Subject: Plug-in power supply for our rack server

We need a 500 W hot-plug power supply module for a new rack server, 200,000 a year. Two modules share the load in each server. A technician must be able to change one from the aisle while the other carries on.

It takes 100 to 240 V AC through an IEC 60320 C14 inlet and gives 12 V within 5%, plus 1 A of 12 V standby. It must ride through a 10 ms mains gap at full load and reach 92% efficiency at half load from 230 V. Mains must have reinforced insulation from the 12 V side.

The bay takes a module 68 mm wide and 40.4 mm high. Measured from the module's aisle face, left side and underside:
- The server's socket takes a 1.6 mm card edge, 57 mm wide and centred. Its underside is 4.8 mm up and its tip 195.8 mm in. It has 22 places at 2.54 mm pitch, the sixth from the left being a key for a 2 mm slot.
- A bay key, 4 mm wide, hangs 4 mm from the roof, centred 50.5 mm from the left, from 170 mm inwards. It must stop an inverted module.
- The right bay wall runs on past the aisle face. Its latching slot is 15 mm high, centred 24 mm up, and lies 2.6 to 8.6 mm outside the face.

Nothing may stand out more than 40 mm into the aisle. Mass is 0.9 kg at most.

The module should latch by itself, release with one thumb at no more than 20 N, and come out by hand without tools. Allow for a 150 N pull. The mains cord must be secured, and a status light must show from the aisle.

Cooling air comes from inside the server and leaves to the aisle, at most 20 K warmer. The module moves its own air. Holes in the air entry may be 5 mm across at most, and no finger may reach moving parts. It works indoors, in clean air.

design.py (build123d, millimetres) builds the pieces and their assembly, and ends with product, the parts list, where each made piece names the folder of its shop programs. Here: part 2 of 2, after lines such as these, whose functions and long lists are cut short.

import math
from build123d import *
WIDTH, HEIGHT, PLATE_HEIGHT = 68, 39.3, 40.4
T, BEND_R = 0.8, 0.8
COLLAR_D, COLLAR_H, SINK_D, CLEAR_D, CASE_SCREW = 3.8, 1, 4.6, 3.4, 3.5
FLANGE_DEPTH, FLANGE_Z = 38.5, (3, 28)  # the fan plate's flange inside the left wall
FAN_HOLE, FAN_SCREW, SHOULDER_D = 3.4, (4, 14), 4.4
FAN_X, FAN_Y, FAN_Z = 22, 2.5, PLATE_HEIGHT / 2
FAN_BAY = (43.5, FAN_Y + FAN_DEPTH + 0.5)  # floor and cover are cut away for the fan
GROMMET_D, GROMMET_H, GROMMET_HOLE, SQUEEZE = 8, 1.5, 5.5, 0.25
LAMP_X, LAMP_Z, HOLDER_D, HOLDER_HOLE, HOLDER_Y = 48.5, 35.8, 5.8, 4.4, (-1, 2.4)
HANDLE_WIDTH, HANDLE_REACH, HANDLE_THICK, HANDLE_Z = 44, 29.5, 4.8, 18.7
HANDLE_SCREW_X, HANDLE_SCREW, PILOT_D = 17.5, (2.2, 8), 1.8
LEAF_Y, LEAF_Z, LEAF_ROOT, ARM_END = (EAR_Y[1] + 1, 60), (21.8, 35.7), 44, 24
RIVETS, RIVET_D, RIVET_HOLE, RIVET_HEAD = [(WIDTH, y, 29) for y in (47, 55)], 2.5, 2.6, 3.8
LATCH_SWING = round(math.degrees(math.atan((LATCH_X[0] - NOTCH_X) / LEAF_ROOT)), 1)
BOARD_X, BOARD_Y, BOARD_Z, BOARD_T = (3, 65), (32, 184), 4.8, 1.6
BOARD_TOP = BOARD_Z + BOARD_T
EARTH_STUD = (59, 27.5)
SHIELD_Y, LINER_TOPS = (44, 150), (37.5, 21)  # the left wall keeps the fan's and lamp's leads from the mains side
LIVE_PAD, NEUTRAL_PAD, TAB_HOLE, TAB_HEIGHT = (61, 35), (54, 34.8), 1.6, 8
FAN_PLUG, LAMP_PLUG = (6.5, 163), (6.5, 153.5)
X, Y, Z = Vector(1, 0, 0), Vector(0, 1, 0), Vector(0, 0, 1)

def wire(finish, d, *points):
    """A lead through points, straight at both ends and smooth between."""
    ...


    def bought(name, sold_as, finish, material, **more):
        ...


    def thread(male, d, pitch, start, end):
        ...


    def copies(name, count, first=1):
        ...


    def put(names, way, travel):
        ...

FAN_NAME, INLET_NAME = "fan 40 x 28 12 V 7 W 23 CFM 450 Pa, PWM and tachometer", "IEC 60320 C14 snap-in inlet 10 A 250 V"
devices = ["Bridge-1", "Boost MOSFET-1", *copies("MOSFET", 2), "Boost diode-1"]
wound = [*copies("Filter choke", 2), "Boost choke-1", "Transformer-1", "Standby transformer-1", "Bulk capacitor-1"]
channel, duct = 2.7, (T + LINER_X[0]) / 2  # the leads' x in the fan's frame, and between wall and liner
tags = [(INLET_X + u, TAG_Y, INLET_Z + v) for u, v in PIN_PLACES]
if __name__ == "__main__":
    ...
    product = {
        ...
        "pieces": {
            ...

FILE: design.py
            **bought("Fan rotor", FAN_NAME, "black plastic", "PBT-GF30 V0", grams=15),
            **bought("Inlet", INLET_NAME, "black plastic", "PA6-GF30 V0"),
            **bought("Inlet pin", INLET_NAME, "nickel", "brass C260"),
            **bought("Inlet earth pin", INLET_NAME, "nickel", "brass C260"),
            **bought("Cord strap", "hook-and-loop cable tie 13 x 200", "black fabric", "fabric", grams=2),
            "Lamp": {"bought": "LED 3", "finish": "#2f8f3a plastic"},
            "Board screw": {"bought": "ISO7045 M3x6"},  # with a locking patch
            "Device screw": {"bought": "ISO7045 M3x8"},  # with a locking patch
            "Earth nut": {"bought": "ISO4032 M3"},
            **bought("Fan screw", "thread-forming fan shoulder screw 4 x 14, shoulder 4.4 x 4, small pan head", "nickel", "steel", threads=thread(True, FAN_SCREW[0], -1.4, -GROMMET_H - FAN_Y, -FAN_SCREW[1])),
            **bought("Case screw", "small-head countersunk screw M3 x 3.5 with locking patch", "zinc steel", "steel", threads=thread(True, 3, 0.5, -T, -CASE_SCREW)),
            **bought("Handle screw", "wafer head thread-forming screw 2.2 x 8", "zinc steel", "steel", threads=thread(True, HANDLE_SCREW[0], -1, 0, -HANDLE_SCREW[1])),
            **bought("Rivet", "small-head countersunk rivet 2.5 x 4", "zinc steel", "cold-heading steel C10C", set=True),
            **bought("Standoff", "thin-sheet self-clinching standoff M3 x 4.8", "zinc steel", "steel", threads=thread(False, 3, 0.5, BOARD_Z, 0)),
            **bought("Earth stud", "thin-sheet self-clinching stud M3 x 8", "zinc steel", "steel", threads=thread(True, 3, 0.5, 1.5, 8)),
            **bought("Toothed washer", "toothed lock washer DIN 6797 A 3.2", "zinc steel", "spring steel"),
            **bought("Earth lug", "crimp ring terminal M3, 1 mm2", "tin", "copper"),
            **bought("Sink pin", "knurled solder pin 2 x 8", "tin", "brass C260"),
            **bought("Header", "right-angle pin header 2.0 mm, 14 ways", "black plastic", "PBT-GF30 V0", grams=1),  # its pins are tinned brass
            **bought("Bridge", "bridge rectifier GBU 600 V 15 A, loses 9 W", "black plastic", "epoxy", grams=4),
            **bought("Boost MOSFET", "MOSFET 600 V 0.1 ohm insulated TO-220, loses 6 W", "black plastic", "epoxy", grams=2),
            **bought("MOSFET", "MOSFET 600 V 0.18 ohm fast body diode, insulated TO-220, loses 2 W", "black plastic", "epoxy", grams=2),
            **bought("Boost diode", "SiC diode 650 V 6 A insulated TO-220, loses 2 W", "black plastic", "epoxy", grams=2),
            **bought("Filter choke", "common-mode choke 2 x 3 mH 6 A, loses 1 W", "copper", "ferrite and copper", grams=14),
            **bought("Boost choke", "powder ring choke 600 uH 8 A, loses 4 W", "copper", "iron powder and copper", grams=52),
            **bought("Bulk capacitor", "electrolytic capacitor 390 uF 450 V 25 x 50", "#3a2420 plastic", "aluminium", grams=38),
            **bought("Transformer", "LLC transformer PQ32 16:1:1, 120 uH, 20 uH leakage, core taped and cupped, reinforced 4 kV, loses 6 W", "#d8b83a plastic", "ferrite and copper", grams=85),
            **bought("Standby transformer", "flyback transformer EF16 12 V 1.2 A, core taped and cupped, reinforced 4 kV, loses 0.5 W", "#d8b83a plastic", "ferrite and copper", grams=10),
        },
        "bodies": {"case": ["Base-1"], "rotor": ["Fan rotor-1"]},
        "joins": [
            *[[name, "Base-1", "press"] for name in copies("Standoff", 4) + ["Earth stud-1"]],  # clinched: the sheet flows into a groove under a flush head
            *[[name, "Fan plate-1", "snap"] for name in copies("Grommet", 4) + ["Lamp holder-1", "Inlet-1"]],
            ["Cover-1", "Base-1", "snap"],
            *[[name, sheet, "stake"] for name in copies("Rivet", 2) for sheet in ("Latch-1", "Cover-1")],
            *[[name, "Heat sink-1", "press"] for name in copies("Sink pin", 2)],
            *[[name, "Main board-1", "solder"] for name in devices + wound + copies("Sink pin", 2) + ["Header-1"]],
            ["Header-1", "Control board-1", "solder"],
            *[[name, "Main board-1", "glue"] for name in ("Bulk capacitor-1", "Boost choke-1", "Transformer-1", "Control board-1")],
            ["Latch grip-1", "Latch-1", "overmould"],
            ["Lamp-1", "Lamp holder-1", "snap"],
            ["Sticker-1", "Fan plate-1", "glue"],
            ["Liner-1", "Base-1", "glue"],
            ["Thermal pad-1", "Heat sink-1", "glue"],
            ["Top liner-1", "Cover-1", "glue"],
            ["Cord strap-1", "Handle-1", "tie"],
        ],
        "joints": [{"name": "fan", "type": "hinge", "on": "case", "moves": "rotor", "at": [FAN_X, FAN_Y, FAN_Z], "axis": [0, 1, 0]}],
        "limbs": [{"name": "latch", "of": "Latch-1", "box": [[0, -HANDLE_REACH, 0], [WIDTH + 5, LEAF_ROOT, HEIGHT]], "at": [WIDTH - 1.5 * T, LEAF_ROOT, RIVETS[0][2]],
                   "axis": [0, 0, -1], "range": [0, LATCH_SWING], "with": ["Latch grip-1"]}],  # the leaf bends along its length, preloaded against the wall
        "stops": [{"joint": "latch", "at": LATCH_SWING, "between": ["latch", "Fan plate-1"]}],
        "cables": [  # the mains wires are sleeved on their tags and pushed onto the board's tabs; the fan's and lamp's leads end in plugs
            wire("brown", 2.2, tags[0], (55.5, 26, 24), (LIVE_PAD[0], 32, 24), (*LIVE_PAD, 19), (*LIVE_PAD, BOARD_TOP + TAB_HEIGHT)),
            wire("blue", 2.2, tags[1], (53.5, 25, 11), (53, 30, 20), (*NEUTRAL_PAD, 19), (*NEUTRAL_PAD, BOARD_TOP + TAB_HEIGHT)),
            wire("#8fb81e", 2.2, tags[2], (56.5, 24, 17), (50, 25, 15), (47, 27.5, 6), (EARTH_STUD[0] - 9.5, EARTH_STUD[1], 2.8)),
            # fan and lamp leads pass the mains side outside the liner, taped to the earthed wall
            *[wire(colour, 1, (10.3 + n * 0.6, FAN_Y + 1, 24.9 + n * 1.2), (6.5, FAN_Y + 1, 27.6 + n * 1.1), (3.6, FAN_Y + 1, 28.9 + n * 1.05), (channel, FAN_Y + 3, 29 + n * 1.05),
                   (channel, FAN_BAY[1], 29 + n * 1.05), (channel, FLANGE_DEPTH - 1, 24.5 + n), *[(duct, y, 24.5 + n) for y in (SHIELD_Y[0] - 2, SHIELD_Y[0], SHIELD_Y[1], SHIELD_Y[1] + 3)],
                   (FAN_PLUG[0] + 2 * n, FAN_PLUG[1], 18), (FAN_PLUG[0] + 2 * n, FAN_PLUG[1], BOARD_TOP + 4))
              for n, colour in enumerate(("red", "black", "yellow", "blue"))],
            *[wire(colour, 1, (LAMP_X + 2.5 * n - 1.25, HOLDER_Y[1] + 5, LAMP_Z), (LAMP_X + 2.5 * n - 1.25, 28, LAMP_Z), (43, 33 + n, LAMP_Z), (10, 33 + n, LAMP_Z), (4.5, 37, 24.5 - n),
                   *[(duct, y, 23.5 - n) for y in (SHIELD_Y[0] - 2, SHIELD_Y[0], SHIELD_Y[1], SHIELD_Y[1] + 2)],
                   (LAMP_PLUG[0] + 2 * n, LAMP_PLUG[1], 18), (LAMP_PLUG[0] + 2 * n, LAMP_PLUG[1], BOARD_TOP + 4))
              for n, colour in enumerate(("black", "green"))],
        ],
        "order": [
            put(["Base-1"], Z, 50),
            put(copies("Standoff", 4) + ["Earth stud-1"], -Z, 10),
            {"group": "front", "steps": [put(["Fan plate-1"], Z, 10), put(["Sticker-1", *copies("Grommet", 4), "Lamp holder-1"], -Y, 10), put(["Handle-1"], -Y, 10),
                                         put(copies("Handle screw", 2), Y, 50), put(["Lamp-1"], Y, 50), put(["Fan frame-1", "Fan rotor-1"], Z, 45), put(copies("Fan screw", 4), -Y, 40)]},
            put(["@front"], Z, 45),
            put(["Case screw-1"], X, 30),
            put(["Case screw-2"], -Z, 10),
            put(["Toothed washer-1"], Z, 45),
            put(["Earth lug-1"], Z, 45),
            put(["Earth nut-1"], Z, 45),
            put(["Inlet-1", *copies("Inlet pin", 2), "Inlet earth pin-1"], -Y, 60),
            put(["Liner-1"], Z, 45),
            {"group": "sink", "steps": [put(["Heat sink-1"], Z, 10), put(copies("Sink pin", 2), -Z, 10), put(["Thermal pad-1"], -Z, 10), put(devices, -X, 20), put(copies("Device screw", 5), -X, 20)]},
            {"group": "control", "steps": [put(["Control board-1"], Z, 10), put(["Header-1"], X, 10)]},
            {"group": "board", "steps": [put(["Main board-1"], Z, 10), put(wound, Z, 40), put(["@sink"], Z, 40), put(["@control"], Z, 40)]},
            put(["@board"], Z, 45),
            put(copies("Board screw", 4), Z, 45),
            {"group": "latch", "steps": [put(["Latch-1"], Z, 10), put(["Latch grip-1"], -Y, 20)]},  # the grip is moulded in place
            {"group": "cover", "steps": [put(["Cover-1"], Z, 10), put(["Top liner-1"], -Z, 45), put(["@latch"], -Z, 45), put(copies("Rivet", 2), X, 10)]},
            put(["@cover"], Z, 45),
            put(copies("Case screw", 4, 3), -X, 10),
            put(copies("Case screw", 3, 7), X, 10),
            {"put": ["Cord strap-1"], "in_place": "wound"},
        ],
        "show": [{"move": {"latch": LATCH_SWING}, "seconds": 1}, {"move": {"latch": 0}, "seconds": 0.6}, {"light": True, "seconds": 0.6}, {"move": {"fan": 2160}, "seconds": 4, "steady": True}],

        "spec": {
            "size": [None, None, PLATE_HEIGHT], "volts": 230, "watts": 500,  # 100 to 240 V in; heat and amps below are those at 100 V
            "mates": [["Inlet-1", "C14"], ["Fan plate-1", "fan 40 seat"]],
            "swap": {"pull": [0, -1, 0], "grip": "Handle-1", "release": "latch", "tools": False},
            "air": {"in": [0, 1, 0], "watts": 58, "rise": 15},
            "amps": {"Inlet pin-1": 5.6},
            "loads": [{"on": "Handle-1", "newtons": 150, "way": [0, -1, 0]}, {"on": "Inlet-1", "newtons": 50, "way": [0, -1, 0]}],
        },
    }
